**Kick-off: low-profile pallet AGV for the hire fleet**

A rental firm wants driverless trucks that it can place in customers' factories for weeks at a time. The product is a low automatic guided vehicle with two forks. It drives into a pallet, lifts it and carries it. Customers' staff will ram pallets with it, lean on it and skip its cleaning.

We plan 200 a year. Build cost should stay under €14,000.

- Load: 1,000 kg, centred 600 mm from the fork heel.
- Pallet: EN 13698-1, 800 x 1,200 mm, entered from the short side. The opening is 100 mm high and 600 mm wide between the outer blocks, with a 145 mm middle block.
- Lift: at least 80 mm of clear floor under the pallet, within 7 s, to serve low stands.
- Travel: at least 0.9 m/s laden. With power lost it stops within 1.2 m, reaction included.
- Floor: indoor concrete, joints with 3 mm steps, scraps of film.
- Size: at most 1,650 mm long, 420 mm high and no wider than the pallet. It turns within a radius of 1.5 m.
- Mass: at most 220 kg empty, for a van's tail lift.
- Power: 48 V, with 1,600 W of rated motor power in all. Six hours on a charge, moving 60% of the time and laden for half of that.
- Existing docks: two sprung contacts, 10 mm wide, one 23 mm above the other, centred 83 mm above the floor, 20 A. The truck may arrive 30 mm off centre.
- Safety: ISO 3691-4, among people on foot.
- Service: one technician changes a worn drive tyre on site in 45 minutes.

We weld, machine, cut and form sheet, and assemble in house. Regular suppliers cast, forge, mould, extrude, cut gears, heat-treat, coat and build electronics.

## Design

**Where the load goes**

The mass limit settles the layout first. If the truck stood on wheels at the heel, 1,000 kg at 600 mm would need about 4.5 t of counterweight in a head whose centre is 133 mm behind. So the load must lie between wheels, and there are load rollers in the fork tips. I put them 1,055 mm from the heel, with the drive axle 133 mm ahead of it, a wheelbase of 1,188 mm. The payload then puts 3.8 kN on the drive axle and 3.0 kN on each fork's rollers.

The pallet fixes the forks. At 180 mm wide and 560 mm over both, they leave 20 mm beside the outer blocks and 27.5 mm beside the middle one. At 90 mm high they leave 10 mm under the deck boards.

**110 mm of lift from a 90 mm fork**

To clear 80 mm the fork top must pass 180 mm. I take 200 mm, a stroke of 110 mm. Each fork is a fixed tray with a cover that rises. Between tray floor and cover there are 69 mm when lowered, so a plain vertical jack with 110 mm of stroke does not fit. Parallel leaning arms do fit, but 190 mm arms would carry the cover 68 mm lengthwise and drag the pallet with it. Two scissors per fork lift it straight, with the same arms going from 12° to 52°.

A flat scissor pushes badly. One fork carries 500 kg and its cover, 5.1 kN. At pick-up the arms have risen 49 mm over a span of 184 mm, so the screw needs 5.1 x 184/49 = 19 kN. A 400 W, 1.27 N m servo through a 40:1 planetary gearbox gives about 48 N m, and on a 10 mm lead at 90% that is 27 kN. The nut covers 68 mm at 12.5 mm/s, so a lift takes 5.4 s. A 55:1 gearbox would take 7.5 s, and 30:1 would leave only 20 kN. The 60 mm motor fits the 69 mm height.

The ball screw is 25 mm, rated 29 kN dynamic. At 19 kN throughout it lasts (29/19)³ = 3.6 million turns, or some 260,000 pallets at 13.6 turns each.

I don't want this thrust in a 5 mm bent tray. The thrust housing is dowelled between two S355 rails, and the same rails hold the fixed pins of both scissors, so the force closes within them. Four 12 mm dowels see 77 MPa in shear at the drive's 35 kN limit. The nut swings on trunnions and pushes two 8 mm tie bars, which move the feet of both scissors together. Bronze shoes slide in greased grooves, with felt wipers against dirt.

Each fork has its own motor. A cross shaft would have to pass the middle blocks or the turning drive unit. The two encoders keep the covers level instead.

**A head that turns without a steering motor**

Two fixed drive wheels in the head would turn the truck about their own axle and drag the fork rollers sideways. A steering motor for a driven pair would be the fifth motor, and the two lifts and two wheels already use the 1,600 W. So both drive wheels sit in a module that swivels on a crossed-roller ring, and their speed difference steers it. At rated torque they turn it with 354 N x 0.168 m = 59 N m. Scrub of two 40 mm tyres under about 2.5 kN each is near 30 N m at a friction of 0.6. An absolute encoder reads the angle, and rubber-sleeved posts stop it at 105°.

Each wheel has the same size of servo and a 20:1 spur reducer: 23 N m rated, 69 N m peak. Through 130 mm polyurethane wheels that is 0.7 kN together, 2.1 kN at peak. Rolling at 2% takes 0.24 kN laden. At 150 rpm the truck does 1.02 m/s.

On a rigid chassis a 3 mm joint would unload a wheel. The reducers therefore bolt to an aluminium cradle that rocks 2.2° each way, and the rollers sit in tandem pairs that rock 2.5°. A 3 mm step needs 1.0° and 1.9°. The price is a triangular footing, so two sprung castors, 550 mm apart, catch a lean after 5 mm, about 1°.

The cradle hangs in a welded S355 yoke. It is shimmed on both faces of each leg, so that both legs share the 2.1 kN of peak traction.

**Built for hire, at 200 a year**

The cost aim rules out tooling for big castings. Frame, trays and covers are laser-cut, bent and welded sheet and plate, then powder-coated. The cradle, housings and gear cases are milled. Gears are hobbed and case-hardened. Only the tyres need moulds, and they are injected round knurled hubs.

Pallets will hit the heel. Four steel strips stand 12 mm off the back plate, in line with the pallet's blocks, and keep it 7 mm off the white cover. A 3 mm steel hood on four posts is there to shield the scanner from people who lean on the head; how much it bears is to be tested. For a tyre change, the technician jacks the head, removes a hatch between the forks and turns the module across. The wheel comes off its taper through a 138 mm arch.

The module fills the middle of the head. The 48 V, 24 Ah battery stands in the left bay, and the drives, controller and switchgear in the right, behind a screwed side panel. Fork cables lie between rail and tray wall under foam strips and enter the head through grommets. The wheel motors' cables pass a slip ring in the swivel's hub. Brass strips on a phenolic panel meet the dock.

The safety scanner stands on top, at the front. Below the deck, the module's sweep leaves only a few millimetres behind the skirt, so a 76 mm scanner has no room there.

Assembly starts with the welded frame, which gets its charging panel and corner lamps. Each fork then takes its bogie and its lift, a bench-built unit led into the tray by two pilot pins. The drive module drops in from above on its deck, then come the electrics, the white cover and the top panel. Shoes and nuts are greased every 500 hours with the forks propped.

**Against the memo**

- Load, 1,000 kg: to be tested; each screw needs 19 kN, or 24 kN on the fuller fork with the load 50 mm off centre, both before friction in the scissors, and its drive gives 27 kN, 35 kN at its limit.
- Pallet: met, with 10 mm above and about 20 mm beside.
- Lift: met, 100 mm under the pallet in 5.4 s, against 80 mm and 7 s.
- Speed: met head first, 1.02 m/s against 0.9 m/s; forks first it is held to 0.3 m/s.
- Stop: the spring brakes give 2 x 1.3 x 20/0.065 = 800 N. For 1,200 kg that is 0.78 m, plus 0.26 m of reaction: 1.04 m, to be tested.
- Floor: to be tested. A 3 mm step is within the rocking range, but to climb it the laden drive axle needs about 5 kN x 19.5/62 = 1.6 kN of the 2.1 kN peak. Turned guards beside the roller bearings are there to keep film out.
- Size: met, 1,472 mm over the charging strips, 680 mm wide, 372 mm over the aerials, within 1,650, 800 and 420 mm.
- Turning: met, 1.34 m of the 1.5 m at the front corner, about a point between the bogies.
- Mass: 200 kg estimated, to be weighed; the added scanners, the bellows and what a larger battery weighs more have to stay within the other 20 kg.
- Power: met, four 400 W motors at 48 V.
- Six hours: about 100 W for driving and 70 W for the rest use 1,020 of 1,152 Wh. Four more scanners like the present one, at 4 W each, add 96 Wh and leave only 36, 3% of a new battery. Ageing takes more than that, so a larger one has to be chosen and found room for before release; the run is then to be tested.
- Dock: met, the 102 mm strips cover the 30 mm error: 10 mm contacts sweep 70 mm. The strips lie 23 mm apart, centred at 83 mm, and their contactor is rated 32 A for the 20 A.
- ISO 3691-4: missed as it stands. The scanner's window starts 290 mm above the floor and there is no low bumper, so it does not see a person lying down. Forks first, only a photoelectric sensor in each tip guards the way ahead. No truck may be released to work among people until it has two low safety scanners at the front corners and, for driving forks first, safety scanners that watch the pallet's full 800 mm; how the front pair fits in beside the castors, and where the others can see past forks and load, have to be worked out. The rest is to be tested.
- Tyre change: to be tested.
- Cost: not costed. The missing steering motor, the single motor size and the welded sheet frame serve it. The added safety scanners weigh heavily against it and must be priced first.

Two more weak spots. The triangular footing limits the load's centre to 50 mm off the middle and laden turns to 0.5 m/s² sideways. Both hang on how high the load's centre stands, which the memo doesn't give: the rental firm has to name it, and the tipping sum must be worked out with it. At 50 mm one fork carries 500 + 1,000 x 50/380 = 632 kg and the other 368 kg. So the controller compares the lift motors' currents at pick-up, where the load asks most of the screws, and sets the pallet down if one is over 1.7 times the other. How closely the currents show the offset through the drives' friction has to be tested. At full speed, steering at 45° would pull the load sideways with 0.44 m/s², and swinging the drive module at 45° a second adds 0.22. With the forks raised, the controller therefore swings it no faster than that, and slows to 0.6 m/s before it steers past 10°. That leaves 0.15 + 0.30 = 0.45 m/s² at 10°, and less beyond. The raised forks are open along their sides, so dirt and fingers can get in, and a cover coming down can crush a hand. Before release a folding bellows that comes loose for greasing must close the 68 mm between tray wall and raised cover; how it packs away beside the rails has to be worked out. It doesn't keep a finger off the tray's top edge, which the cover's skirt passes with a gap of 2 mm, so the covers may come down only while the added safety scanners see nobody within reach of the forks. The added safety scanners, the larger battery, the bellows and the control for lowering are not in the model yet: it still has the single scanner on top and open fork sides.

design.py (build123d, millimetres) builds the pieces and their assembly, and ends with product, the parts list, where each made piece names the folder of its shop programs. Its other words: bodies: what moves as one, the first standing still; joins: how the copies of a body hold; joints: a tree, each at 0 in the pose drawn; stops: copies that meet at the end of a range; loops: pins that close a linkage; couples: gears, screws, belts and cables; rolls: how it runs on the floor; cables: drawn only; order: each copy with the way it comes from, and how far; show: about six seconds of the product at work; along: threaded on before the wire is fixed; carries: the load of its use; yearly: how many are made in a year; spec: the ratings, loads, sizes and flows of such a product; drives: what moves each axis; tools: tool points with their payload; tolerances: datums, sizes and fits that matter, by piece. Part 1 of 5:

FILE: design.py
"""Low-profile pallet AGV: a head on a swivelling two-wheel drive module, and two forks whose covers rise on screw-driven scissors."""

import contextlib
import functools
import math

from build123d import *


# White cover and top panel. The front of the head is y = 0, the forks point to +y.
HEAD_W, HEAD_D, HEAD_TOP = 680, 273, 280
FRONT_W, CORNER_ANGLE = 364, 20
COVER_T, COVER_BEND, COVER_LOW = 2, 3, 113
BEVEL_W, BEVEL_DROP = 30, 12
NOTCH_Z, NOTCH_TOP_Y, NOTCH_LOW_Y = 207, 208, 185
WINDOW_Y, WINDOW_Z, WINDOW_L, WINDOW_H = 118, 201, 74, 38
VENT_Y, VENT_Z, VENT_L, VENT_W, VENT_PITCH, VENTS = 153, 137, 27, 3, 11, 5
GRILLE_X, GRILLE_Y, GRILLE_RADII, GRILLE_SLOT = 218, 78, (5, 11, 17), 2.5
COVER_SCREW_X, COVER_SCREW_Z = 162, 121
COVER_PLAY, COVER_SET, TAB, TAB_SLOT, TAB_SLOT_AT, FRONT_TAB_X = 3, 2, (20, 24, 3), (8, 5), 7, 60  # the cover rests on four tabs, clear of the frame behind
PANEL_T, PANEL_GAP, PANEL_SEAM, HOOD_T, HOOD_BEND = 3, 0.3, 0.8, 3, 4.5
CONSOLE_W, CONSOLE_D, CONSOLE_H, CONSOLE_Y = 196, 60, 60, 235
STOP_X, KEY_X, BUTTON_XS, KNOB_Y, AERIAL_X, AERIAL_Y = -71, -35, (36, 70), 232, 22, 254
SCANNER_Y, SCANNER_D, SCANNER_H, SCANNER_LUG, SCANNER_SPIGOT = 58, 76, 61, (44, 42), 40
HOOD_W, HOOD_FRONT, HOOD_BACK, HOOD_WING, HOOD_WING_BACK, HOOD_ANGLE, HOOD_POST_L = 76, 10, 168, 18, 108, 35, 65
HOOD_POSTS = [(x, y) for x in (-26, 26) for y in (128, 158)]

# Head frame
SKIRT_W, SKIRT_FRONT_W, SKIRT_T, SKIRT_BENDS = 670, 354, 4, (16, 5, 5, 16)
SKIRT_LOW, SKIRT_TOP, SKIRT_SIDE_TOP, SKIRT_SIDE_Y = 20, 132, 228, 79
LAMP_Z, LAMP_H, LAMP_START, LAMP_END_Y, LENS_PLAY = 95, 18, 67, 100, 0.25
STRIP_L, STRIP_H, STRIP_T, STRIP_PITCH, STRIP_SCREW_X, CONTACT_Z = 102, 12, 3, 23, 44, 83
INSULATOR_W, INSULATOR_H, INSULATOR_T, INSULATOR_Z, INSULATOR_SCREW_X, INSULATOR_PITCH = 204, 72, 3, 74, 91, 25  # a black panel on the skirt's front
STUD_BUSH_D, STUD_FLANGE, STUD_BORE, STUD_PLAY = 8, (12, 1), 4.3, 0.1  # the contact screws clamp metal only: the insulator has play under the bushes' flanges
LUG, LUG_BARREL, SPRING_WASHER = (9, 1), (5.6, 7, 15), (9, 1)
BACK_T, BACK_TOP = 8, 240
BULKHEAD_X, BULKHEAD_T, FLOOR_T = 126, 12, 6
PLATE_FEET, BATTERY_FEET = [(x, y) for x in (188, 204) for y in (38, 206)], [(-166, 67), (-266, 67), (-176, 233), (-296, 233)]
GUTTER_Y, GUTTER_T, GUTTER_BEND, RISER_W, RISER_Y = 214, 4, 5, 60, 226  # the fork cables enter a closed gutter, and rise through the bay floor
CASTOR_X, CASTOR_H, CASTOR_PLATE, CASTOR_PITCH = 275, 76, (84, 4.5), 68  # stabilisers in line with the drive axle
CASTOR_WHEEL, CASTOR_TRAIL, CASTOR_WEB, CASTOR_HEAD_D, CASTOR_TRAVEL = (50, 20), 14, 11, 56, 5
DUCT_X, DUCT_Z, DUCT_W, DUCT_H = 58, 52, 24, 48  # wide enough for the plugs, and clear of the trays' welds
HEEL_SENSOR, BULKHEAD_WAYS, WAY_D = (85, 120), [(40, 105), (218, 120)], 30
RUB_X, HATCH_RUB_X, RUB_W, RUB_T, RUB_TOP, RUB_RAMP = 315, 45, 25, 12, 204, 45  # a pallet's blocks stop on these strips, and slide up them clear of cover and sensor
ARCH_W = 138  # with the head jacked up and the module turned across, a drive wheel comes straight out between the forks
HATCH_T, HATCH_W, HATCH_TOP_W, HATCH_KNEES, HATCH_SCREWS = 4, 178, 128, (92, 126), [(-79, 26), (79, 26), (-79, 82), (79, 82), (0, 170)]
SERVICE_LOW, SERVICE_TO = 126, (185, 210)  # with the white cover and the side panel off, the right side lies open in front of every terminal
SIDE_PANEL_T, SIDE_PANEL_LOW, SIDE_PANEL_TO, SIDE_PANEL_SCREWS = 3, 112, 228, [(90, 119), (172, 119), (220, 218)]
SIDE_BUTTON_Y, SIDE_SOCKET_Y = 99, 135
HEEL_Y = HEAD_D - COVER_T - COVER_PLAY

# Forks, measured from the heel on each fork's centre line
FORK_L, FORK_W, FORK_SPAN, FORK_TOP, FORK_SKIRT, STROKE = 1200, 180, 560, 90, 52, 110  # an EN 13698-1 pallet has 600 between its outer blocks, and a middle block of 145
FORK_T, FORK_BEND, FORK_GAP, FORK_START = 5, 5, 2, 8
NOSE_Y, NOSE_ANGLE, NOSE_BEND = 1030, 10, 10
TRAY_LOW, TRAY_TOP, TRAY_TIP, TRAY_TIP_LOW, TRAY_RAMP_Y, TRAY_BEND = 11, 80, 1190, 34, 1128, 7.5
TIP_SENSOR_Z = 62
BLUE_Y, BLUE_Z, BLUE_L, BLUE_PITCH = 975, 29, 86, 76
FORK_X = (FORK_SPAN - FORK_W) / 2
TRAY_W = FORK_W - 2 * (FORK_T + FORK_GAP)
TRAY_FLOOR = TRAY_LOW + FORK_T

# Scissors
PIVOTS, ARM_L = (50, 770), 190
ARM_T, ARM_EYE, ARM_WAIST, BRACE_AT, SIDE_GAP = 8, 14, 18, 55, 1.4
PIN_D, PIN_PLAY, PIN_UP, BUSH_D, BUSH_FLANGE, SPIGOT_D, PIN_SEAT, SPACER_D = 16, 0.04, 15, 18, 1, 13, 6, 20
RAIL_T, RAIL_H, RAIL_WAIST, RAIL_RAMP, RAIL_FROM, RAIL_TO, SCALLOP_R = 10, 34.4, 20, 15, -14, 216, 10
RAIL_SCREWS, RAIL_PILOTS, RAIL_SCREW_IN, PILOT, PILOT_DEEP = (30, 208, 350, 488, 610, 750, 928), (58, 778), 4.5, (5, 12), 8  # from the first pivot
GROOVE_H, GROOVE_DEEP, GROOVE_R, SHOE_L, SHOE_T, SHOE_PLAY = 24, 7, 3.5, 32, 7, 0.1
SHOE_FLOAT = 0.25  # behind each shoe; the upper shoes fill the room beside the follower arms, and so keep the cover's skirt off the tray's walls
NIPPLE, NIPPLE_PRESS, NIPPLE_IN, GREASE_WAY = (5, 5), 0.08, 4.3, (3, 1)  # with the forks raised, a nipple in the rail's free edge feeds the way across each shoe's back
WIPER_U, WIPER_W, WIPER_DEEP, WIPER_PRESS = 10, 3, 2.5, 0.3  # two felts in each shoe's loaded face wipe the track and keep the grease between them
TIE_X, TIE_EYE, TIE_BACK, TIE_WAIST, TIE_DEEP = 32, 13.5, 20, 33, 43
TIE_HEAD, TIE_CORNER = 16.5, 4  # the far eye is pulled, and has a square head that ends just short of the load roller
KEEPER, KEEPER_Z, KEEPER_YS = (280, 8), 42.4, (44, 324, 730)  # foam strips shut the cables in below the lower rail's top
DRIVEN_X = TIE_X + ARM_T + SIDE_GAP
FOLLOWER_X = DRIVEN_X + ARM_T + SIDE_GAP
RAIL_X = FOLLOWER_X + ARM_T + SIDE_GAP
RAIL_OUT, TROUGH = RAIL_X + RAIL_T, TRAY_W / 2 - FORK_T - RAIL_X - RAIL_T
PIN_L = 2 * (RAIL_X + GROOVE_DEEP) - 0.6
FOOT_Z = TRAY_FLOOR + PIN_UP
RISE_LOW = FORK_TOP - FORK_T - PIN_UP - FOOT_Z
RISE = RISE_LOW + STROKE
SPAN_LOW, SPAN = (math.sqrt(ARM_L**2 - rise**2) for rise in (RISE_LOW, RISE))
ARM_ANGLE = math.degrees(math.asin(RISE / ARM_L))
TRAVEL, STAGE_PITCH = SPAN_LOW - SPAN, PIVOTS[1] - PIVOTS[0]

# Lift drive. 500 kg and the cover ask 19 kN of the screw where a pallet is picked up, 24 kN at the bottom and 4 kN at the top.
SCREW_Z, SCREW_D, SCREW_FROM, LEAD, LIFT_RATIO, COLLAR, OUTPUT_SHAFT = 47, 25, 246, 10, 40, (28, 12), 16
BLOCK_Y, BLOCK_L, BLOCK_H, TRUNNION_D = 269, 50, 54, 20  # the nut swings on trunnions, so that the tie bars' bending cannot tilt it
GIMBAL, GIMBAL_FLANGE, GIMBAL_FLOAT = (28, 26), (2, 1.2), 1  # the trunnion shoes float up and down in the tie bars
NUT_D, NUT_L, NUT_FLANGE_D, NUT_FLANGE_T, NUT_FLATS, NUT_PCD = 40, 85, 62, 12, 48, 51  # DIN 69051 form B
HOUSING_Y, HOUSING_L, HOUSING_TOP, HOUSING_BORE, TIE_ROOM, RAIL_ROOM = 417, 104, 36, 41, 2, 2
HOUSING_DOWEL, HOUSING_DOWEL_WS, HOUSING_SCREW_WS, HOUSING_FIX_Z = (12, 24), (14, 90), (38, 66), 33  # the dowels pass the thrust to the rails
RETAINER_T, RETAINER_PITCH, SET_SCREW_WS = 10, 45, (66, 90)
THRUST_BEARING, THRUST_ROWS, CLAMP_GAP = (20, 47, 15), 3, 0.2  # two rows in tandem lift, the third holds back; the retainer clamps the outer rings, clear of the housing
COLLAR_SEAL, KEY_HOLE_D = (28, 40, 7), 10  # a lip seal on the collar and two plugs shut the thrust housing
COUPLING_AT, COUPLING_L, COUPLING_D, GEARBOX_L = 56, 44, 38, 90
LIMIT_X, LIMIT_PITCH, LIMIT_BEYOND, LIMIT_SET, TARGET = 52.5, 18, 4.5, 3, (318, 28)  # a screw head on the carriage trips each switch 0.5 before the stop, set by its slots
MOTOR_W, MOTOR_L, MOTOR_FLANGE_T, MOTOR_PILOT, MOTOR_PCD, MOTOR_SHAFT, PLUG_AT = 60, 120, 8, 50, 70, 14, 100  # 60 mm servo flange
SCREW_DROP, TRUNNION_Y = SCREW_Z - TRAY_FLOOR, BLOCK_Y + BLOCK_L / 2
BLOCK_X = TIE_X - GIMBAL_FLANGE[1] - 0.2

# Load rollers
BOGIE_Y, ROLLER_PITCH, ROLLER_D, ROLLER_W, ROLLER_HUB_D = 1055, 90, 70, 70, 58
ROLLER_BEARING, GUARD_D, GUARD_T, AXLE_SPIGOT, BOGIE_EYE = (20, 47, 14), 54, 3, 14, 17
ROLLER_PLAY, AXLE_SLIDE = 0.3, 0.015  # the standing inner rings slide on the axle, with play at each side
TYRE_RIB, ROLLER_RIB_AT, WHEEL_RIB_AT = (3, 1.5), 14, 10  # the tyres key into two grooves of their knurled hubs
PIVOT_BLOCK_L, PIVOT_BLOCK_H, PIVOT_BLOCK_T, PIVOT_BORE_DEEP, PIVOT_SCREW_U = 50, 34, 15, 10, 17
BOGIE_X = ROLLER_W / 2 + GUARD_T
PIVOT_BLOCK_X = BOGIE_X + ARM_T + SIDE_GAP
BOGIE_PIN_L = 2 * (PIVOT_BLOCK_X + PIVOT_BORE_DEEP) - 0.6
BOGIE_TILT = math.degrees(math.asin((ROLLER_D / 2 - BOGIE_EYE - TRAY_FLOOR) / (ROLLER_PITCH / 2)))

# Drive module. A reducer has its origin amid the axle, z along the axle and the motor on +y.
MODULE_Y, WHEEL_D, WHEEL_W, TRACK, WHEEL_HUB_D, TYRE_EDGE = 135, 130, 40, 168, 116, 6
MODULE, BACKLASH, MOTOR_TEETH, FIRST_TEETH, LAY_TEETH, FINAL_TEETH = 1, 0.08, 20, 80, 18, 90
MOTOR_V, LEAN = 98, 30
CASE_BOSS, CASE_BACK, CASE_DEEP, MOTOR_FACE, CASE_SHALLOW, CASE_RIM = 14, 19, 28, 36, 42.5, 53
LID_FACE, LID_BOSS, CASE_EDGE, CASE_BOSS_D, LID_BOSS_D, GREASE_PORT = 61.5, 79, 7, 44, 60, (30, 78)
INNER_BEARING, OUTER_BEARING, LAY_BEARING, SEAL = (17, 35, 10), (20, 47, 14), (10, 22, 6), (20, 35, 7)
INNER_SEAT, OUTER_SEAT, END_PLAY = 27.5, 57, 0.3
FINAL_AT, FINAL_W, FINAL_BORE, FIRST_AT, FIRST_W, FIRST_BORE, PINION_AT = 29.5, 12, 20, 43.5, 8, 14, 29
FINAL_PRESS, FIRST_PRESS, SEAT_PRESS = 0.04, 0.03, 0.01  # interference of the ground seats in the gears and the bearings
WEB_FROM, WEB_T, DISH_D, TAPER, DRAW_UP, PULLER_X = 80, 20, 100, 10, 1, 19  # the 1:10 taper, drawn up with 20 kN, grips 130 N m
KEY_W, KEY_L, KEY_FLOOR, END_PLATE, END_PLATE_HOLE = 6, 16, 6, (28, 5), 8.4  # DIN 6885 key
CASE_BOLT_R, CASE_SCREWS, CASE_DOWELS = 52.5, [(64, 39), (54, 82), (29, 108), (-29, 108), (-34, 62), (-45.5, 26)], [(-37, 44), (52, 8)]
BOLT_ANGLES, CRADLE_THREAD, CRADLE_TOP, ROCK_PIN_V, ROCK_PIN_D, ROCK_HOLE_D = (180, 240, 300), 14.5, 32, 45, 12, 14.5
HORN_TOP, HORN_FROM, HORN_FOOT = 56, 72, 58
SHIM, THRUST_WASHER, ROCK_PLAY = (22, 2.9), (30, 1.5), 0.1  # each leg is shimmed to this play on both faces, so that the cradle ties the legs and both take the traction
ROCK_V, SHOULDER_L, SHOULDER_SEAT, ROCK_PIN_L, ROCK_PIN_DEEP = 13, 40, 15.98, 28, 14  # the screws' shoulders sit in bored seats, above the axle and clear of the case bolts
ROCK_PIN_SEAT = ROCK_PIN_D - 0.03  # reamed under size, so that the pin is tight in the aluminium
YOKE_IN, YOKE_T, YOKE_W, YOKE_END_W, YOKE_KNEE, YOKE_TOP = 92, 15, 120, 72, 50, 211  # sized for peak traction, 2.1 kN, with 5.8 kN on the axle
LEG_T, LEG_W, LEG_FOOT, LEG_WEB, LEG_RECESS_D, GUSSET = 20, 60, 28, 11, 32, (22, 36, 20)
SECTOR_T, SECTOR_R, FINGER_R, FINGER_W, SWIVEL_RANGE, SWIVEL_STOP = 5, 74, 98, 16, 100, 105
HUB_D, HUB_H, HUB_SPIGOT, HUB_BORE, HUB_PILOT = 76, 13, 50, 40, 5
RING, RING_SPLIT, RING_INNER_PCD, RING_OUTER_PCD = (55, 120, 15), 84, 65, 105  # crossed-roller ring
DECK_T, DECK_RECESS, DECK_HOLE, DECK_FRONT, DECK_BACK, DECK_SCREW_YS = 20, 12, 88, 12, 254, (32, 100, 170, 234)
BELT_PITCH, BELT_W, SWIVEL_TEETH, ENCODER_TEETH, ENCODER_R, ENCODER_TURN = 3, 6, 90, 60, 88.8, -25  # the encoder stands off the deck's line of greatest bending
ENCODER_D, ENCODER_BOSS, ENCODER_PLATE_T, SLIDE_X, BELT_SET = 38, 20, 5, 32, 2  # the encoder's plate slides to tension the belt
SLIP_RING_DEEP, SLIP_RING_H, SLIP_FLANGE, SLIP_SCREW_Y, SLIP_BOX, STAY_X = 34, 40, (54, 3), 24, (26, 40, 20), 66
POST_R, POST_D, POST_L, SLEEVE_D, SWITCH_R = 88, 14, 20, 20, 68
PILLARS = [(x, y) for x in (-114, 114) for y in (30, 212)]
AXLE_Z, WEB_TO = WHEEL_D / 2, WEB_FROM + WEB_T
HUB_TOP, ROCK_Z = YOKE_TOP + SECTOR_T + HUB_H + HUB_PILOT, AXLE_Z + ROCK_V
CRADLE_END, OUTER_SHIM_AT = YOKE_IN - BUSH_FLANGE - ROCK_PLAY - SHIM[1], YOKE_IN + LEG_WEB + THRUST_WASHER[1] + ROCK_PLAY
SHOULDER_FLOOR = OUTER_SHIM_AT + SHIM[1] - SHOULDER_L
HUB_Z = YOKE_TOP + SECTOR_T
RING_Z = HUB_Z + HUB_H
DECK_Z = RING_Z + RING[2] - DECK_RECESS
DECK_TOP = DECK_Z + DECK_T
FINAL_CENTRES, FIRST_CENTRES = MODULE * (LAY_TEETH + FINAL_TEETH) / 2, MODULE * (MOTOR_TEETH + FIRST_TEETH) / 2
LAY_V = (FINAL_CENTRES**2 - FIRST_CENTRES**2 + MOTOR_V**2) / (2 * MOTOR_V)
LAY = (math.sqrt(FINAL_CENTRES**2 - LAY_V**2), LAY_V)
ROCK = math.degrees((ROCK_HOLE_D - ROCK_PIN_D) / 2 / (ROCK_PIN_V - ROCK_V))
POST_ANGLE = SWIVEL_STOP + math.degrees(math.asin((FINGER_W + SLEEVE_D) / 2 / POST_R))

# Electrics
BATTERY, BATTERY_AT, BATTERY_FOOT_T = (184, 155, 170), (-234, 150), 5
FUSES, FUSES_AT, DIODE, DIODE_AT = (56, 44, 20), (-70, 213), (50, 30, 20), (80, 88)
PLUG_STRIP, PLUG_STRIP_AT = (16, 96, 16), (68, 245)  # the turret's and the white cover's leads plug in here, under the console
CORE_D, MOTOR_D, FEEDBACK_D, BUS_D, SENSOR_D, WIRE_D = 5, 6.5, 5, 4, 3.5, 2.5
HUB_WAYS = {MOTOR_D: (-8, 8), FEEDBACK_D: (3, 11)}  # where the right wheel's cables enter the slip ring; the left's lie opposite
PLATE_X, PLATE_T, PLATE_FOOT_X, PLATE_FROM, PLATE_TO, PLATE_TOP = 226, 5, 179, 29, 215, 250
DRIVE, WHEEL_DRIVE_Y, LIFT_DRIVE_Y, DRIVE_Z = (150, 92, 34), 110, 122, 170  # their sockets look up, beside the deck
CONTROLLER, CONTROLLER_Y, CONTROLLER_Z = (130, 72, 40), 120, 147
CONVERTER, CONVERTER_AT, RESISTOR, RESISTOR_Y, RESISTOR_Z = (80, 60, 32), (285, 135), (30, 60, 22), 224, 180
DIN_Y, DIN_Z, DIN_L, DIN_H = 129, 228, 170, 7.5  # EN 60715 rail 35 x 7.5
BOARD_T, POWER_BOARD, POWER_BOARD_AT, BOARD_EDGE, BOARD_POST = 1.6, (56, 104), (-90, 102), 4, 6
BOARD_INLET, BOARD_OUTLETS = 28, [(1, -8), (1, -18), (1, -28), (1, -38), (-1, -18), (-1, -30)]
LAMP_BOARD, LAMP_BOARD_AT, LAMP_BOARD_Z, LAMP_POST, LAMP_SCREW_U, LAMP_SCREW_V = (84, 42), 110, 107, 12, 30, 15

# Threads: pitch, clearance hole; cap heads as diameter and hex key
PITCH = {3: 0.5, 4: 0.7, 5: 0.8, 6: 1, 8: 1.25, 12: 1.75}
CLEAR = {3: 3.4, 4: 4.5, 5: 5.5, 6: 6.6, 8: 9}
CAP_HEAD = {3: 5.5, 4: 7, 5: 8.5, 6: 10, 8: 13}
HEX_KEY = {3: 2, 4: 2.5, 5: 3, 6: 4, 8: 5}
SUNK_HEAD = 2.24
UP, DOWN, RIGHT, LEFT, BACK, FRONT = (0, 0, 1), (0, 0, -1), (1, 0, 0), (-1, 0, 0), (0, 1, 0), (0, -1, 0)
ON_BASE, HANGING = (Align.CENTER, Align.CENTER, Align.MIN), (Align.CENTER, Align.CENTER, Align.MAX)
SIDES = (-1, 1)


def polar(radius, angle, centre=(0, 0)):
    return (centre[0] + radius * math.cos(math.radians(angle)), centre[1] + radius * math.sin(math.radians(angle)))


def slope(angle):
    return math.tan(math.radians(angle))


def level(spots, z):
    return [(x, y, z) for x, y in spots]


def outline(corners, plane=Plane.XY):
    """A face through corners (x, y) or (x, y, radius), with its normal along the plane's."""
    points = [Vector(c[0], c[1]) for c in corners]
    ends, edges = [], []
    for k, corner in enumerate(corners):
        here = points[k]
        back, ahead = (points[k - 1] - here).normalized(), (points[(k + 1) % len(points)] - here).normalized()
        radius, half = corner[2] if len(corner) > 2 else 0, math.radians(back.get_angle(ahead)) / 2
        leg = radius / math.tan(half)
        ends.append((here + back * leg, here + (back + ahead).normalized() * (radius / math.sin(half) - radius) if radius else None, here + ahead * leg))
    for k, (start, middle, end) in enumerate(ends):
        if (ends[k - 1][2] - start).length > 1e-6:
            edges.append(Edge.make_line(ends[k - 1][2], start))
        if middle is not None:
            edges.append(Edge.make_three_point_arc(start, middle, end))
    face = Face(Wire(edges))
    return plane * (face if face.normal_at().Z > 0 else -face)


def wrap(circles, plane=Plane.XY):
    """The face inside a band drawn round circles (x, y, radius), given anticlockwise."""
    ways, edges = [], []
    for a, b in zip(circles, circles[1:] + circles[:1]):
        ways.append(math.degrees(math.atan2(b[1] - a[1], b[0] - a[0]) - math.acos((a[2] - b[2]) / math.dist(a[:2], b[:2]))))
    for k, (a, b) in enumerate(zip(circles, circles[1:] + circles[:1])):
        turn = (ways[k] - ways[k - 1]) % 360
        edges.append(Edge.make_three_point_arc(*(polar(a[2], ways[k - 1] + turn * f, a) for f in (0, 0.5, 1))))
        edges.append(Edge.make_line(polar(a[2], ways[k], a), polar(b[2], ways[k], b)))
    return plane * Face(Wire(edges))


def strip(path, thickness, radii, plane=Plane.XY):
    """The section of a bent sheet: its outside runs anticlockwise along path, with these inside radii."""
    points = [Vector(*p) for p in path]
    normals = [Vector(0, 0, 1).cross(b - a).normalized() for a, b in zip(points, points[1:])]
    pairs = zip(normals[:1] + normals, normals + normals[-1:])
    inside = [p + (m + n) * (thickness / (1 + m.dot(n))) for p, (m, n) in zip(points, pairs)]
    radii = [0, *radii, 0]
    return outline([*((p.X, p.Y, r and r + thickness) for p, r in zip(points, radii)), *((p.X, p.Y, r) for p, r in zip(inside[::-1], radii[::-1]))], plane)


def half_section(profile):
    """A turned piece's section from (radius, z) corners, to revolve about z."""
    return outline(profile, Plane.XZ)


def stepped(start, steps, edge=0.5):
    """The profile of a shaft from z = start through steps (diameter, z of its end), with chamfered ends and lead-ins."""
    sizes, ends = [0, *(d / 2 for d, _ in steps), 0], [start, *(z for _, z in steps)]
    profile = []
    for before, after, z in zip(sizes, sizes[1:], ends):
        lead = min(edge, abs(after - before) / 2)
        profile += [(before, z), (after - lead, z), (after, z + lead)] if after > before else [(before, z - lead), (before - lead, z), (after, z)]
    return profile


def toothed(teeth):
    """An involute spur gear's face, pressure angle 20 degrees, with a tooth on +x."""
    pitch_r = MODULE * teeth / 2
    base, root, tip = pitch_r * math.cos(math.radians(20)), pitch_r - 1.25 * MODULE, pitch_r + MODULE
    involute = lambda r: math.degrees(math.tan(math.acos(min(base / r, 1))) - math.acos(min(base / r, 1)))
    half = lambda r: 90 / teeth - math.degrees(BACKLASH / 2 / pitch_r) + involute(pitch_r) - involute(r)
    foot, edges = root + 0.4 * MODULE, []
    flank = [foot + (tip - foot) * f for f in (0, 0.2, 0.4, 0.7, 1)]
    for k in range(teeth):
        at, following = 360 * k / teeth, 360 * (k + 1) / teeth
        for side in SIDES:
            edges += [Edge.make_three_point_arc(*(polar(r, at + side * half(r)) for r in part)) for part in (flank[:3], flank[2:])]
        edges.append(Edge.make_three_point_arc(*(polar(tip, at + f * half(tip)) for f in (-1, 0, 1))))
        edges.append(Edge.make_three_point_arc(polar(foot, at + half(foot)), polar(root, (at + following) / 2), polar(foot, following - half(foot))))
    face = Face(Wire(edges))
    return face if face.normal_at().Z > 0 else -face


def entering(spots, way):
    return [Plane(origin=spot, z_dir=-Vector(way)).location for spot in spots]


def drilled(spots, way, diameter, depth):
    with Locations(*entering(spots, way)):
        Cylinder(diameter / 2, depth, align=HANGING, mode=Mode.SUBTRACT)


def bored(spots, way, diameter, depth, lead=0.5):
    """A bore that something is fitted into, with a lead-in chamfer."""
    drilled(spots, way, diameter, depth)
    with Locations(*entering(spots, way)):
        Cone(diameter / 2, diameter / 2 + lead, lead, align=HANGING, mode=Mode.SUBTRACT)


def reamed(spots, way, diameter, depth, point):
    """Blind dowel holes: the drill, with this angle at its point, goes a little further than the reamer."""
    drill = diameter / 2 - 0.1
    bored(spots, way, diameter, depth, 0.3)
    drilled(spots, way, 2 * drill, depth + 0.6)
    with Locations(*entering([Vector(spot) + Vector(way) * (depth + 0.6) for spot in spots], way)):
        Cone(0, drill, drill / slope(point / 2), align=HANGING, mode=Mode.SUBTRACT)


def tapped(spots, way, size, depth):
    """Blind threads: the tap drill goes three pitches further."""
    drilled(spots, way, size, depth)
    drilled(spots, way, round(size - PITCH[size], 1), depth + 3 * PITCH[size])


def countersunk(spots, way, size, depth, diameter=None):
    drilled(spots, way, diameter or CLEAR[size], depth)
    with Locations(*entering(spots, way)):
        Cone(size / 2, SUNK_HEAD * size / 2, (SUNK_HEAD - 1) * size / 2, align=HANGING, mode=Mode.SUBTRACT)


# Head frame

SKIRT_CORNER = (SKIRT_W / 2, COVER_T + (SKIRT_W - SKIRT_FRONT_W) / 2 * slope(CORNER_ANGLE))
SKIRT_PATH = [(-SKIRT_W / 2, HEEL_Y), (-SKIRT_CORNER[0], SKIRT_CORNER[1]), (-SKIRT_FRONT_W / 2, COVER_T), (SKIRT_FRONT_W / 2, COVER_T), SKIRT_CORNER, (SKIRT_W / 2, HEEL_Y)]
SKIRT_INSIDE, BACK_INSIDE = COVER_T + SKIRT_T, HEEL_Y - BACK_T
INSULATOR_SCREWS = [(s * INSULATOR_SCREW_X, CONTACT_Z - STRIP_PITCH / 2 + k * INSULATOR_PITCH) for s in SIDES for k in (-1, 0, 1)]
STRIP_ZS = [CONTACT_Z + s * STRIP_PITCH / 2 for s in SIDES]
PAD_W, PAD_H = STRIP_L + 4, STRIP_PITCH + STRIP_H + 4
DECK_SCREW_X = BULKHEAD_X + BULKHEAD_T / 2
BAY_X, BAY_OUT, BAY_Z = BULKHEAD_X + BULKHEAD_T, SKIRT_W / 2 - SKIRT_T, CASTOR_H + FLOOR_T
ears = lambda size, centre=(0, 0): [(centre[0] + s * (size[0] / 2 + 5), centre[1] + e * (size[1] / 2 - 12)) for s in SIDES for e in SIDES]
BAY_SPOTS = PLATE_FEET + [(-x, y) for x, y in BATTERY_FEET]  # one floor serves both bays
CONVERTER_SPOTS = [(x, y) for y, x in ears(CONVERTER, CONVERTER_AT[::-1])]
CASTOR_HOLES = [(s * CASTOR_PITCH / 2, e * CASTOR_PITCH / 2) for s in SIDES for e in SIDES]
CASTOR_SPOTS = [(CASTOR_X + x, MODULE_Y + y) for x, y in CASTOR_HOLES]
BULKHEAD_SPOTS = ears(DRIVE, (WHEEL_DRIVE_Y, DRIVE_Z)) + ears(RESISTOR, (RESISTOR_Y, RESISTOR_Z))  # one bulkhead serves both sides
AIR_WAY = (VENT_PITCH * VENTS, VENT_L + 6, 4)  # behind the vents


def corner_face(side):
    """The skirt's slanted face at the middle of a lamp board: y up, z outward."""
    x, y = polar(LAMP_BOARD_AT, CORNER_ANGLE, (SKIRT_FRONT_W / 2, COVER_T))
    out = polar(1, CORNER_ANGLE - 90)
    return Plane(origin=(side * x, y, LAMP_BOARD_Z), x_dir=polar(1, side * CORNER_ANGLE), z_dir=(side * out[0], out[1], 0))


def lamp_section(play, plane):
    start = polar(LAMP_START + play, CORNER_ANGLE, (SKIRT_FRONT_W / 2, COVER_T))
    return strip([start, SKIRT_CORNER, (SKIRT_W / 2, LAMP_END_Y - play)], SKIRT_T, SKIRT_BENDS[:1], plane)


@functools.cache
def make_skirt():
    with BuildPart() as skirt:
        extrude(strip(SKIRT_PATH, SKIRT_T, SKIRT_BENDS, Plane.XY.offset(SKIRT_LOW)), SKIRT_SIDE_TOP - SKIRT_LOW)
        with Locations((0, 0, SKIRT_TOP)):
            Box(HEAD_W, 2 * SKIRT_SIDE_Y, HEAD_TOP, align=ON_BASE, mode=Mode.SUBTRACT)
        with BuildSketch(Plane.YZ):
            with Locations((VENT_Y, VENT_Z)):
                RectangleRounded(*AIR_WAY)
        extrude(amount=-HEAD_W, mode=Mode.SUBTRACT)
        extrude(outline([(SKIRT_SIDE_Y, SERVICE_LOW, 4), (SERVICE_TO[0], SERVICE_LOW, 4), (SERVICE_TO[1], SKIRT_SIDE_TOP), (SKIRT_SIDE_Y, SKIRT_SIDE_TOP)], Plane.YZ), HEAD_W, mode=Mode.SUBTRACT)
        drilled([(SKIRT_W / 2, y, z) for y, z in SIDE_PANEL_SCREWS], LEFT, CLEAR[3], SKIRT_T)
        slot = extrude(lamp_section(0, Plane.XY.offset(LAMP_Z - LAMP_H / 2)), LAMP_H, mode=Mode.PRIVATE)
        add([slot, slot.mirror(Plane.YZ)], mode=Mode.SUBTRACT)
        with BuildSketch(Plane.XZ):
            with Locations((0, CONTACT_Z)):
                RectangleRounded(PAD_W + 2, PAD_H + 2, 2)
        extrude(amount=-SKIRT_INSIDE, mode=Mode.SUBTRACT)
        drilled([(x, COVER_T, z) for x, z in INSULATOR_SCREWS], BACK, CLEAR[3] + 0.2, SKIRT_T)
        drilled([(s * COVER_SCREW_X, COVER_T, COVER_SCREW_Z) for s in SIDES], BACK, 3, SKIRT_T)
        for face in map(corner_face, SIDES):
            drilled([face.from_local_coords((s * LAMP_SCREW_U, LAMP_SCREW_V, 0)) for s in SIDES], -face.z_dir, 4.2, SKIRT_T)
    return skirt.part


@functools.cache
def make_side_panel():
    """It shuts the service opening from inside, and carries the power button and the socket."""
    with BuildPart() as panel:
        with BuildSketch():
            add(outline([(SKIRT_SIDE_Y, SIDE_PANEL_LOW, 3), (SIDE_PANEL_TO, SIDE_PANEL_LOW, 3), (SIDE_PANEL_TO, SKIRT_SIDE_TOP, 3), (SKIRT_SIDE_Y, SKIRT_SIDE_TOP, 3)]))
            with Locations((VENT_Y, SERVICE_LOW + AIR_WAY[1] / 2)):
                RectangleRounded(*AIR_WAY, mode=Mode.SUBTRACT)
        extrude(amount=SIDE_PANEL_T)
        drilled([(y, WINDOW_Z, 0) for y in (SIDE_BUTTON_Y, SIDE_SOCKET_Y)], UP, 19.2, SIDE_PANEL_T)
        drilled(level(SIDE_PANEL_SCREWS, 0), UP, 3, SIDE_PANEL_T)
    return panel.part


@functools.cache
def make_back_plate():
    with BuildPart() as plate:
        with BuildSketch():
            with Locations((0, TRAY_LOW)):
                Rectangle(SKIRT_W - 2 * SKIRT_T, BACK_TOP - TRAY_LOW, align=(Align.CENTER, Align.MIN))
            with Locations(*[(s * (FORK_X + DUCT_X), DUCT_Z) for s in SIDES]):
                SlotOverall(DUCT_H, DUCT_W, rotation=90, mode=Mode.SUBTRACT)
            SlotCenterToCenter(2 * AXLE_Z, ARCH_W, rotation=90, mode=Mode.SUBTRACT)
        extrude(amount=BACK_T)
        drilled([(*HEEL_SENSOR, 0)], UP, 12.3, BACK_T)
        drilled(level(HATCH_SCREWS, 0), UP, 6, BACK_T)
        tapped([(s * COVER_SCREW_X, BACK_TOP, BACK_T / 2) for s in SIDES], FRONT, 4, 11)
    return plate.part


RUB_L = RUB_TOP - SKIRT_LOW


def ramped_bar(thickness):
    ramp = thickness * slope(RUB_RAMP)
    with BuildPart() as bar:
        extrude(outline([(0, 0), (thickness, ramp), (thickness, RUB_L - ramp), (0, RUB_L)], Plane.YZ), RUB_W / 2, both=True)
    return bar.part


@functools.cache
def make_rubbing_strip():
    return ramped_bar(RUB_T)


@functools.cache
def make_hatch_strip():
    return ramped_bar(RUB_T - HATCH_T)


@functools.cache
def make_wheel_hatch():
    half = [(HATCH_W / 2, TRAY_LOW, 4), (HATCH_W / 2, HATCH_KNEES[0], 10), (HATCH_TOP_W / 2, HATCH_KNEES[1], 10), (HATCH_TOP_W / 2, RUB_TOP, 4)]
    with BuildPart() as hatch:
        extrude(outline(half + [(-x, z, r) for x, z, r in half[::-1]]), HATCH_T)
        drilled(level(HATCH_SCREWS, 0), UP, CLEAR[6] + 0.4, HATCH_T)
    return hatch.part


@functools.cache
def make_bulkhead():
    with BuildPart() as bulkhead:
        extrude(outline([(SKIRT_INSIDE, SKIRT_LOW), (BACK_INSIDE, SKIRT_LOW), (BACK_INSIDE, DECK_Z), (SKIRT_INSIDE, DECK_Z)]), BULKHEAD_T)
        drilled(level(BULKHEAD_WAYS, 0), UP, WAY_D, BULKHEAD_T)
        tapped([(y, DECK_Z, BULKHEAD_T / 2) for y in DECK_SCREW_YS], FRONT, 6, 12)
        tapped(level(BULKHEAD_SPOTS, BULKHEAD_T), DOWN, 4, 7)
    return bulkhead.part


@functools.cache
def make_bay_floor():
    inner, outer, knee = BAY_X, BAY_OUT, SKIRT_FRONT_W / 2 - SKIRT_T * slope(CORNER_ANGLE / 2)
    corner_y = SKIRT_INSIDE + (outer - knee) * slope(CORNER_ANGLE)
    with BuildPart() as floor:
        extrude(outline([(inner, SKIRT_INSIDE), (knee, SKIRT_INSIDE, SKIRT_BENDS[1]), (outer, corner_y, SKIRT_BENDS[0]), (outer, BACK_INSIDE), (inner, BACK_INSIDE)]), FLOOR_T)
        with BuildSketch():
            with Locations((FORK_X + DUCT_X, BACK_INSIDE)):
                RectangleRounded(RISER_W, 2 * (BACK_INSIDE - RISER_Y), 8)
        extrude(amount=FLOOR_T, mode=Mode.SUBTRACT)
        for spots, size in ((BAY_SPOTS, 5), (CONVERTER_SPOTS, 4), (CASTOR_SPOTS, 6)):
            drilled(level(spots, 0), UP, size, FLOOR_T)
    return floor.part


@functools.cache
def make_gutter():
    """With the bay floor and the back plate it forms a closed box behind the tray's heel."""
    with BuildPart() as gutter:
        extrude(strip([(GUTTER_Y, CASTOR_H), (GUTTER_Y, SKIRT_LOW), (BACK_INSIDE, SKIRT_LOW)], GUTTER_T, [GUTTER_BEND], Plane.YZ), (BAY_OUT - BAY_X) / 2, both=True)
    return gutter.part


# Forks

RAIL_SPOTS = [(s * (RAIL_X + RAIL_SCREW_IN), PIVOTS[0] + u) for s in SIDES for u in RAIL_SCREWS]
PILOT_SPOTS, PILOT_HOLE = [(RAIL_X + RAIL_SCREW_IN, PIVOTS[0] + u) for u in RAIL_PILOTS], PILOT[0] + 0.5
BOGIE_SPOTS = [(s * (PIVOT_BLOCK_X + PIVOT_BLOCK_T / 2), BOGIE_Y + e * PIVOT_SCREW_U) for s in SIDES for e in SIDES]
LIMIT_YS = [TARGET[0] + stroke for stroke in (-LIMIT_BEYOND, TRAVEL + LIMIT_BEYOND)]
LIMIT_SPOTS = [(s * LIMIT_X, y + e * LIMIT_PITCH / 2) for s in SIDES for y in LIMIT_YS for e in SIDES]
BLUE_SPOTS = [(BLUE_Y + e * BLUE_PITCH / 2, BLUE_Z) for e in SIDES]


NOSE_SEAM = FORK_T * math.sin(math.radians(NOSE_ANGLE))


def nose_path(width, tip, seam=NOSE_SEAM):
    """A bent nose meets the straight wall with its inner edge; the weld fills the seam outside. The tray's nose is also welded along both prongs of the floor."""
    half = lambda y: width / 2 - (y - NOSE_Y) * slope(NOSE_ANGLE)
    return [(half(NOSE_Y + seam), NOSE_Y + seam), (half(tip), tip), (-half(tip), tip), (-half(NOSE_Y + seam), NOSE_Y + seam)]


@functools.cache
def make_tray():
    half, flat, window = TRAY_W / 2, TRAY_W / 2 - FORK_T - TRAY_BEND - 0.5, BOGIE_X + 1.5
    inside = half - FORK_T / math.cos(math.radians(NOSE_ANGLE))
    end = TRAY_RAMP_Y + 2
    with BuildPart() as tray:
        extrude(strip([(-half, TRAY_TOP), (-half, TRAY_LOW), (half, TRAY_LOW), (half, TRAY_TOP)], FORK_T, [TRAY_BEND] * 2, Plane.XZ), -NOSE_Y)
        prong = [(flat, NOSE_Y), (flat, NOSE_Y + (inside - flat) / slope(NOSE_ANGLE)), (inside - (end - NOSE_Y) * slope(NOSE_ANGLE), end)]
        extrude(outline(prong + [(-x, y) for x, y in prong[::-1]], Plane.XY.offset(TRAY_LOW)), FORK_T)
        with BuildSketch(Plane.XY.offset(TRAY_LOW)):
            with Locations((0, BOGIE_Y)):
                RectangleRounded(2 * window, ROLLER_PITCH + ROLLER_D + 4, 5)
        extrude(amount=FORK_T, mode=Mode.SUBTRACT)
        countersunk(level(RAIL_SPOTS, TRAY_LOW), UP, 5, FORK_T)
        countersunk(level(BOGIE_SPOTS, TRAY_LOW), UP, 6, FORK_T)
        drilled(level(PILOT_SPOTS, TRAY_LOW), UP, PILOT_HOLE, FORK_T)
        drilled(level(LIMIT_SPOTS, TRAY_LOW), UP, 3, FORK_T)
        for s in SIDES:
            drilled([(s * half, y, z) for y, z in BLUE_SPOTS], (-s, 0, 0), 3, FORK_T)
            drilled([(s * half, BLUE_Y, BLUE_Z)], (-s, 0, 0), 7, FORK_T)
    return tray.part


@functools.cache
def make_tray_nose():
    ramp_from, ramp_to = ((y - NOSE_Y) / math.cos(math.radians(NOSE_ANGLE)) for y in (TRAY_RAMP_Y, TRAY_TIP - 2 * NOSE_BEND))
    with BuildPart() as nose:
        extrude(strip(nose_path(TRAY_W, TRAY_TIP), FORK_T, [NOSE_BEND] * 2, Plane.XY.offset(TRAY_LOW)), TRAY_TOP - TRAY_LOW)
        flank = Plane(origin=(TRAY_W / 2, NOSE_Y, 0), x_dir=polar(1, 90 + NOSE_ANGLE), z_dir=polar(1, NOSE_ANGLE))
        ramp = extrude(outline([(ramp_from, TRAY_LOW), (2 * ramp_to, TRAY_LOW), (2 * ramp_to, TRAY_TIP_LOW), (ramp_to, TRAY_TIP_LOW)], flank.offset(1)), -0.4 * TRAY_W, mode=Mode.PRIVATE)
        add(ramp, mode=Mode.SUBTRACT)
        add(ramp.mirror(Plane.YZ), mode=Mode.SUBTRACT)
        drilled([(0, TRAY_TIP, TIP_SENSOR_Z)], FRONT, 12.3, FORK_T)
    return nose.part


@functools.cache
def make_fork_cover():
    half, low = FORK_W / 2, FORK_TOP - FORK_SKIRT
    with BuildPart() as cover:
        extrude(strip([(half, low), (half, FORK_TOP), (-half, FORK_TOP), (-half, low)], FORK_T, [FORK_BEND] * 2, Plane.XZ.offset(-FORK_START)), FORK_START - NOSE_Y)
        countersunk(level(RAIL_SPOTS, FORK_TOP), DOWN, 5, FORK_T)
        drilled(level(PILOT_SPOTS, FORK_TOP), DOWN, PILOT_HOLE, FORK_T)
    return cover.part


@functools.cache
def make_fork_tip_plate():
    radii = (0, NOSE_BEND + 2 * FORK_T, NOSE_BEND + 2 * FORK_T, 0)
    with BuildPart() as plate:
        extrude(outline([(*p, r) for p, r in zip(nose_path(FORK_W, FORK_L, 0), radii)]), FORK_T)
    return plate.part


@functools.cache
def make_fork_tip_band():
    low = FORK_TOP - FORK_SKIRT
    with BuildPart() as band:
        extrude(strip(nose_path(FORK_W, FORK_L), FORK_T, [NOSE_BEND + FORK_T] * 2, Plane.XY.offset(low)), FORK_SKIRT - FORK_T)
        drilled([(0, FORK_L, TIP_SENSOR_Z)], FRONT, 16, FORK_T)
    return band.part


# Scissors

GROOVE_AT, GROOVE_L = (SPAN + SPAN_LOW) / 2, TRAVEL + SHOE_L + 0.2
STAGES, HOUSING_U, DOWEL_SLIP = (0, STAGE_PITCH), HOUSING_Y - PIVOTS[0], 0.03
RAIL_SEATS = [(u, PIN_UP) for u in STAGES]
RAIL_DOWELS, RAIL_FIXINGS = ([(HOUSING_U + w, HOUSING_FIX_Z - TRAY_FLOOR) for w in ws] for ws in (HOUSING_DOWEL_WS, HOUSING_SCREW_WS))


@functools.cache
def make_right_rail():
    """One rail holds both scissors' pivots and the thrust housing, so that the screw's thrust stays out of the tray. The same rail lies under the cover."""
    waists = [(RAIL_TO, HOUSING_U - 8), (HOUSING_U + HOUSING_L + 8, STAGE_PITCH + RAIL_FROM - 6)]
    top = [corner for start, end in waists for corner in ((start, RAIL_H, 4), (start + RAIL_RAMP, RAIL_WAIST, 8), (end - RAIL_RAMP, RAIL_WAIST, 8), (end, RAIL_H, 4))]
    with BuildPart() as rail:
        with BuildSketch():
            add(outline([(RAIL_FROM, 0), (STAGE_PITCH + RAIL_TO, 0), (STAGE_PITCH + RAIL_TO, RAIL_H, 4), *top[::-1], (RAIL_FROM, RAIL_H, 4)]))
            with Locations(*[(u + SPAN_LOW / 2, RAIL_H) for u in STAGES]):
                Circle(SCALLOP_R, mode=Mode.SUBTRACT)
        extrude(amount=RAIL_T)
        with BuildSketch():
            with Locations(*[(u + GROOVE_AT, PIN_UP) for u in STAGES]):
                RectangleRounded(GROOVE_L, GROOVE_H, GROOVE_R)
        extrude(amount=GROOVE_DEEP, mode=Mode.SUBTRACT)
        bored(level(RAIL_SEATS, 0), UP, PIN_D, PIN_SEAT)
        bored(level(RAIL_DOWELS, 0), UP, HOUSING_DOWEL[0] + DOWEL_SLIP, RAIL_T)
        countersunk(level(RAIL_SEATS + RAIL_FIXINGS, RAIL_T), DOWN, 6, RAIL_T)
        tapped([(u, 0, RAIL_SCREW_IN) for u in RAIL_SCREWS], BACK, 5, 13)
        reamed([(u, 0, RAIL_SCREW_IN) for u in RAIL_PILOTS], BACK, PILOT[0], PILOT_DEEP, 118)
        bored([(u + SPAN, RAIL_H, NIPPLE_IN) for u in STAGES], FRONT, NIPPLE[0], RAIL_H - PIN_UP, 0.3)
    return rail.part


@functools.cache
def make_left_rail():
    with BuildPart() as rail:
        add(make_right_rail().mirror(Plane.XY))
    return rail.part


def arm_outline():
    half = ARM_L / 2
    rise = math.asin((ARM_WAIST - ARM_EYE) / half)
    tip, waist = half + ARM_EYE, ARM_WAIST / math.cos(rise)
    corner = waist - tip * math.tan(rise)
    return outline([(tip, -corner, ARM_EYE), (tip, corner, ARM_EYE), (0, waist, 100), (-tip, corner, ARM_EYE), (-tip, -corner, ARM_EYE), (0, -waist, 100)])

@functools.cache
def make_driven_arm():
    with BuildPart() as arm:
        extrude(arm_outline(), ARM_T)
        bored([(k * ARM_L / 2, 0, ARM_T) for k in (0, 1)], DOWN, BUSH_D, ARM_T)
        bored([(-ARM_L / 2, 0, 0)], UP, BUSH_D, ARM_T)
        countersunk([(BRACE_AT, 0, ARM_T)], DOWN, 8, ARM_T)
    return arm.part


@functools.cache
def make_follower_arm():
    with BuildPart() as arm:
        extrude(arm_outline(), ARM_T)
        bored([(s * ARM_L / 2, 0, ARM_T) for s in SIDES], DOWN, BUSH_D, ARM_T)
        bored([(0, 0, 0)], UP, SPIGOT_D, ARM_T, 0.3)
    return arm.part


def pin_profile(length):
    return stepped(-length / 2, [(PIN_D - PIN_PLAY, length / 2)], 1)


@functools.cache
def make_scissor_pin():
    with BuildPart() as pin:
        revolve(half_section(pin_profile(PIN_L)), Axis.Z)
    return pin.part


PIVOT_END = RAIL_X + PIN_SEAT


@functools.cache
def make_pivot_pin():
    """The fixed pin of a scissor; it also ties the two rails together."""
    with BuildPart() as pin:
        revolve(half_section(pin_profile(2 * PIVOT_END)), Axis.Z)
        for s in SIDES:
            tapped([(0, 0, s * PIVOT_END)], (0, 0, -s), 6, 15)
    return pin.part


SPACER_BORE, SPACER_L = PIN_D + 0.5, 2 * TIE_X - 0.2


@functools.cache
def make_tie_spacer():
    with BuildPart() as spacer:
        Cylinder(SPACER_D / 2, SPACER_L)
        Cylinder(SPACER_BORE / 2, SPACER_L, mode=Mode.SUBTRACT)
    return spacer.part


CENTRE_END = FOLLOWER_X + ARM_T - 0.4
CENTRE_PROFILE = stepped(-CENTRE_END, [(SPIGOT_D - PIN_PLAY, -FOLLOWER_X), (PIN_D - PIN_PLAY, FOLLOWER_X), (SPIGOT_D - PIN_PLAY, CENTRE_END)])
BRACE_PROFILE = stepped(-DRIVEN_X, [(PIN_D, DRIVEN_X)])


@functools.cache
def make_centre_shaft():
    with BuildPart() as shaft:
        revolve(half_section(CENTRE_PROFILE), Axis.Z)
        for s in SIDES:
            tapped([(0, 0, s * CENTRE_END)], (0, 0, -s), 6, 16)
    return shaft.part


@functools.cache
def make_brace():
    with BuildPart() as brace:
        revolve(half_section(BRACE_PROFILE), Axis.Z)
        for s in SIDES:
            tapped([(0, 0, s * DRIVEN_X)], (0, 0, -s), 8, 15)
    return brace.part


WIPER_SPOTS = [(s * WIPER_U, (SHOE_PLAY - GROOVE_H) / 2) for s in SIDES]


@functools.cache
def make_shoe():
    with BuildPart() as shoe:
        with BuildSketch():
            RectangleRounded(SHOE_L, GROOVE_H - SHOE_PLAY, GROOVE_R + 0.5)
            with Locations(*WIPER_SPOTS):
                SlotOverall(2 * WIPER_DEEP, WIPER_W, rotation=90, mode=Mode.SUBTRACT)
        extrude(amount=SHOE_T)
        bored([(0, 0, 0)], UP, PIN_D, SHOE_T)
        with Locations((0, 0, SHOE_T)):
            Box(GREASE_WAY[0], GROOVE_H, GREASE_WAY[1], align=HANGING, mode=Mode.SUBTRACT)  # it passes the pin by the pin's chamfer
    return shoe.part


on_carriage = lambda y, z: (y - PIVOTS[0] - SPAN, z - FOOT_Z)
WINDOW_AT, TARGET_AT = on_carriage(TRUNNION_Y, SCREW_Z), on_carriage(*TARGET)
GIMBAL_WINDOW = (GIMBAL[0] + SHOE_PLAY, GIMBAL[1] + GIMBAL_FLOAT)


@functools.cache
def make_tie_bar():
    slot_at, centre, neck = STAGE_PITCH - GROOVE_AT, STAGE_PITCH - SPAN_LOW / 2, RISE_LOW / 2 - PIN_D / 2 - 1.5
    end, window = STAGE_PITCH + TIE_HEAD, WINDOW_AT[0]
    with BuildPart() as bar:
        with BuildSketch():
            add(outline([(-TIE_EYE, -TIE_EYE, TIE_EYE), (end, -TIE_EYE, TIE_CORNER), (end, TIE_EYE, TIE_CORNER), (STAGE_PITCH - 25, TIE_EYE), (STAGE_PITCH - 50, neck), (centre - 6, neck, 10), (centre - 16, TIE_BACK, 10),
                         (slot_at - 70, TIE_BACK), (slot_at - 200, TIE_WAIST), (window + 48, TIE_WAIST, 20), (window + 26, TIE_DEEP, 20), (window - 26, TIE_DEEP, 20), (20, TIE_EYE, 10), (-TIE_EYE, TIE_EYE, TIE_EYE)]))
            with Locations((slot_at, 0)):
                SlotCenterToCenter(TRAVEL + 3, PIN_D + 1, mode=Mode.SUBTRACT)
            with Locations(WINDOW_AT):
                RectangleRounded(*GIMBAL_WINDOW, GROOVE_R, mode=Mode.SUBTRACT)
        extrude(amount=ARM_T)
        bored([(u, 0, ARM_T) for u in STAGES], DOWN, PIN_D, ARM_T)
        drilled([(*TARGET_AT, 0)], UP, 6, ARM_T)
    return bar.part


# Lift drive: z runs along the screw, y is up.

THRUST_SEAT = THRUST_ROWS * THRUST_BEARING[2] - CLAMP_GAP
NUT_SPOTS = [polar(NUT_PCD / 2, a) for a in (-45, 0, 45, 135, 180, 225)]
FLANGE_SPOTS = [polar(MOTOR_PCD / 2, 45 + 90 * k) for k in range(4)]
RETAINER_SPOTS = [(s * RETAINER_PITCH / 2, e * RETAINER_PITCH / 2) for s in SIDES for e in SIDES]
TRUNNION_END = TIE_X + ARM_T - 0.2


@functools.cache
def make_nut_block():
    with BuildPart() as block:
        Box(2 * BLOCK_X, BLOCK_H, BLOCK_L, align=ON_BASE)
        with Locations((0, 0, BLOCK_L / 2)):
            Cylinder((TRUNNION_D - 2 * PIN_PLAY) / 2, 2 * TRUNNION_END, rotation=(0, 90, 0))
        bored([(0, 0, BLOCK_L)], DOWN, NUT_D, BLOCK_L)
        tapped(level(NUT_SPOTS, BLOCK_L), DOWN, 6, 11)
    return block.part


@functools.cache
def make_trunnion_shoe():
    lap, flange = GIMBAL_FLANGE
    with BuildPart() as shoe:
        with BuildSketch():
            RectangleRounded(*GIMBAL, GROOVE_R + 0.5)
        extrude(amount=ARM_T)
        with BuildSketch():
            RectangleRounded(GIMBAL[0] + 2 * lap, GIMBAL[1] + 2 * lap, GROOVE_R + 0.5 + lap)
        extrude(amount=-flange)
        bored([(0, 0, -flange)], UP, TRUNNION_D, ARM_T + flange)
    return shoe.part


HOUSING_FOOT, HOUSING_FIX, DOWEL_DEEP = 0.5 - SCREW_DROP, HOUSING_FIX_Z - SCREW_Z, HOUSING_DOWEL[1] - RAIL_T
TIE_SLOT_TOP, RELIEF_FROM = FOOT_Z + TIE_WAIST + TIE_ROOM - SCREW_Z, RAIL_H - SCREW_DROP - 1.4


@functools.cache
def make_thrust_housing():
    """It spans the lower rails. The tie bars run through two slots, and the upper rails come down beside it."""
    half = [(TIE_X - TIE_ROOM, HOUSING_FOOT), (TIE_X - TIE_ROOM, TIE_SLOT_TOP), (TIE_X + ARM_T + TIE_ROOM, TIE_SLOT_TOP), (TIE_X + ARM_T + TIE_ROOM, HOUSING_FOOT),
            (RAIL_X, HOUSING_FOOT), (RAIL_X, RELIEF_FROM), (RAIL_X - RAIL_ROOM, RELIEF_FROM), (RAIL_X - RAIL_ROOM, HOUSING_TOP)]
    with BuildPart() as housing:
        extrude(outline(half + [(-x, y) for x, y in half[::-1]]), HOUSING_L)
        drilled([(0, 0, 0)], UP, HOUSING_BORE, HOUSING_L)
        bored([(0, 0, 0)], UP, THRUST_BEARING[1], THRUST_SEAT)
        bored([(0, 0, HOUSING_L)], DOWN, MOTOR_PILOT, 4)
        tapped(level(RETAINER_SPOTS, 0), UP, 6, 13)
        tapped(level(FLANGE_SPOTS, HOUSING_L), DOWN, 4, 8)
        for s in SIDES:
            reamed([(s * RAIL_X, HOUSING_FIX, w) for w in HOUSING_DOWEL_WS], (-s, 0, 0), HOUSING_DOWEL[0], DOWEL_DEEP, 140)
            tapped([(s * RAIL_X, HOUSING_FIX, w) for w in HOUSING_SCREW_WS], (-s, 0, 0), 6, 12)
        drilled([(0, HOUSING_TOP, w) for w in SET_SCREW_WS], FRONT, KEY_HOLE_D, HOUSING_TOP)
    return housing.part


@functools.cache
def make_retainer():
    with BuildPart() as retainer:
        with BuildSketch():
            RectangleRounded(2 * TIE_X - 2, 2 * SCREW_DROP - 1, 4)
        extrude(amount=RETAINER_T)
        bored([(0, 0, 0)], UP, COLLAR_SEAL[1], RETAINER_T)
        countersunk(level(RETAINER_SPOTS, 0), UP, 6, RETAINER_T)
    return retainer.part


# Load rollers

ROLLER_SEAT = ROLLER_W / 2 - ROLLER_BEARING[2]
AXLE_END = BOGIE_X + 3
AXLE_SEAT_D, AXLE_SHOULDER = ROLLER_BEARING[0] - AXLE_SLIDE, ROLLER_SEAT - ROLLER_PLAY
AXLE_PROFILE = stepped(-AXLE_END, [(AXLE_SPIGOT - PIN_PLAY, -BOGIE_X), (AXLE_SEAT_D, -AXLE_SHOULDER), (25, AXLE_SHOULDER), (AXLE_SEAT_D, BOGIE_X), (AXLE_SPIGOT - PIN_PLAY, AXLE_END)])
ROLLER_SEAT_D, ROLLER_HUB_BORE, GUARD_BORE, GUARD_BOSS_D = ROLLER_BEARING[1] - 0.025, 41, 20.1, 26  # the turning outer ring sits tight


def tyre_seat(diameter, width, rib_at):
    """The grooved face between a hub and its tyre, from +z to -z."""
    rim, root, near, far = diameter / 2, diameter / 2 - TYRE_RIB[1], rib_at - TYRE_RIB[0] / 2, rib_at + TYRE_RIB[0] / 2
    half = [(rim, width / 2), (rim, far), (root, far), (root, near), (rim, near)]
    return half + [(r, -z) for r, z in half[::-1]]


@functools.cache
def make_roller_hub():
    seat, end = ROLLER_SEAT_D / 2, ROLLER_W / 2
    half = [(ROLLER_HUB_BORE / 2, ROLLER_SEAT), (seat, ROLLER_SEAT), (seat, end - 0.5), (seat + 0.5, end)]
    with BuildPart() as hub:
        revolve(half_section(half + tyre_seat(ROLLER_HUB_D, ROLLER_W, ROLLER_RIB_AT) + [(r, -z) for r, z in half[::-1]]), Axis.Z)
    return hub.part


def tyre_profile(bore, diameter, width, edge, rib_at):
    return [(diameter / 2, -width / 2, edge), (diameter / 2, width / 2, edge), *tyre_seat(bore, width, rib_at)]


@functools.cache
def make_roller_tyre():
    with BuildPart() as tyre:
        revolve(half_section(tyre_profile(ROLLER_HUB_D, ROLLER_D, ROLLER_W, 3, ROLLER_RIB_AT)), Axis.Z)
    return tyre.part


@functools.cache
def make_roller_axle():
    with BuildPart() as axle:
        revolve(half_section(AXLE_PROFILE), Axis.Z)
        for s in SIDES:
            tapped([(0, 0, s * AXLE_END)], (0, 0, -s), 8, 18)
    return axle.part


@functools.cache
def make_film_guard():
    with BuildPart() as guard:
        revolve(half_section([(GUARD_BORE / 2, ROLLER_PLAY), (GUARD_BOSS_D / 2, ROLLER_PLAY), (GUARD_BOSS_D / 2, 1), (GUARD_D / 2, 1), (GUARD_D / 2, GUARD_T), (GUARD_BORE / 2, GUARD_T)]), Axis.Z)
    return guard.part


@functools.cache
def make_bogie_plate():
    with BuildPart() as plate:
        with BuildSketch():
            SlotCenterToCenter(ROLLER_PITCH, 2 * BOGIE_EYE)
        extrude(amount=ARM_T)
        bored([(0, 0, ARM_T)], DOWN, BUSH_D, ARM_T)
        countersunk([(s * ROLLER_PITCH / 2, 0, ARM_T) for s in SIDES], DOWN, 8, ARM_T, AXLE_SPIGOT)
    return plate.part


@functools.cache
def make_bogie_pin():
    with BuildPart() as pin:
        revolve(half_section(pin_profile(BOGIE_PIN_L)), Axis.Z)
    return pin.part


PIVOT_DROP = ROLLER_D / 2 - TRAY_FLOOR


@functools.cache
def make_pivot_block():
    half, top = PIVOT_BLOCK_L / 2, PIVOT_BLOCK_H - PIVOT_DROP
    with BuildPart() as block:
        extrude(outline([(-half, -PIVOT_DROP), (half, -PIVOT_DROP), (half, top, 10), (-half, top, 10)]), PIVOT_BLOCK_T)
        bored([(0, 0, 0)], UP, PIN_D, PIVOT_BORE_DEEP)
        tapped([(s * PIVOT_SCREW_U, -PIVOT_DROP, PIVOT_BLOCK_T / 2) for s in SIDES], BACK, 6, 13)
    return block.part


# Reducers and wheels

MOTOR_AT = (0, MOTOR_V)
MOTOR_SPOTS = [(x, MOTOR_V + y) for x, y in FLANGE_SPOTS]
CASE_BOLTS = [polar(CASE_BOLT_R, LEAN + a) for a in BOLT_ANGLES]
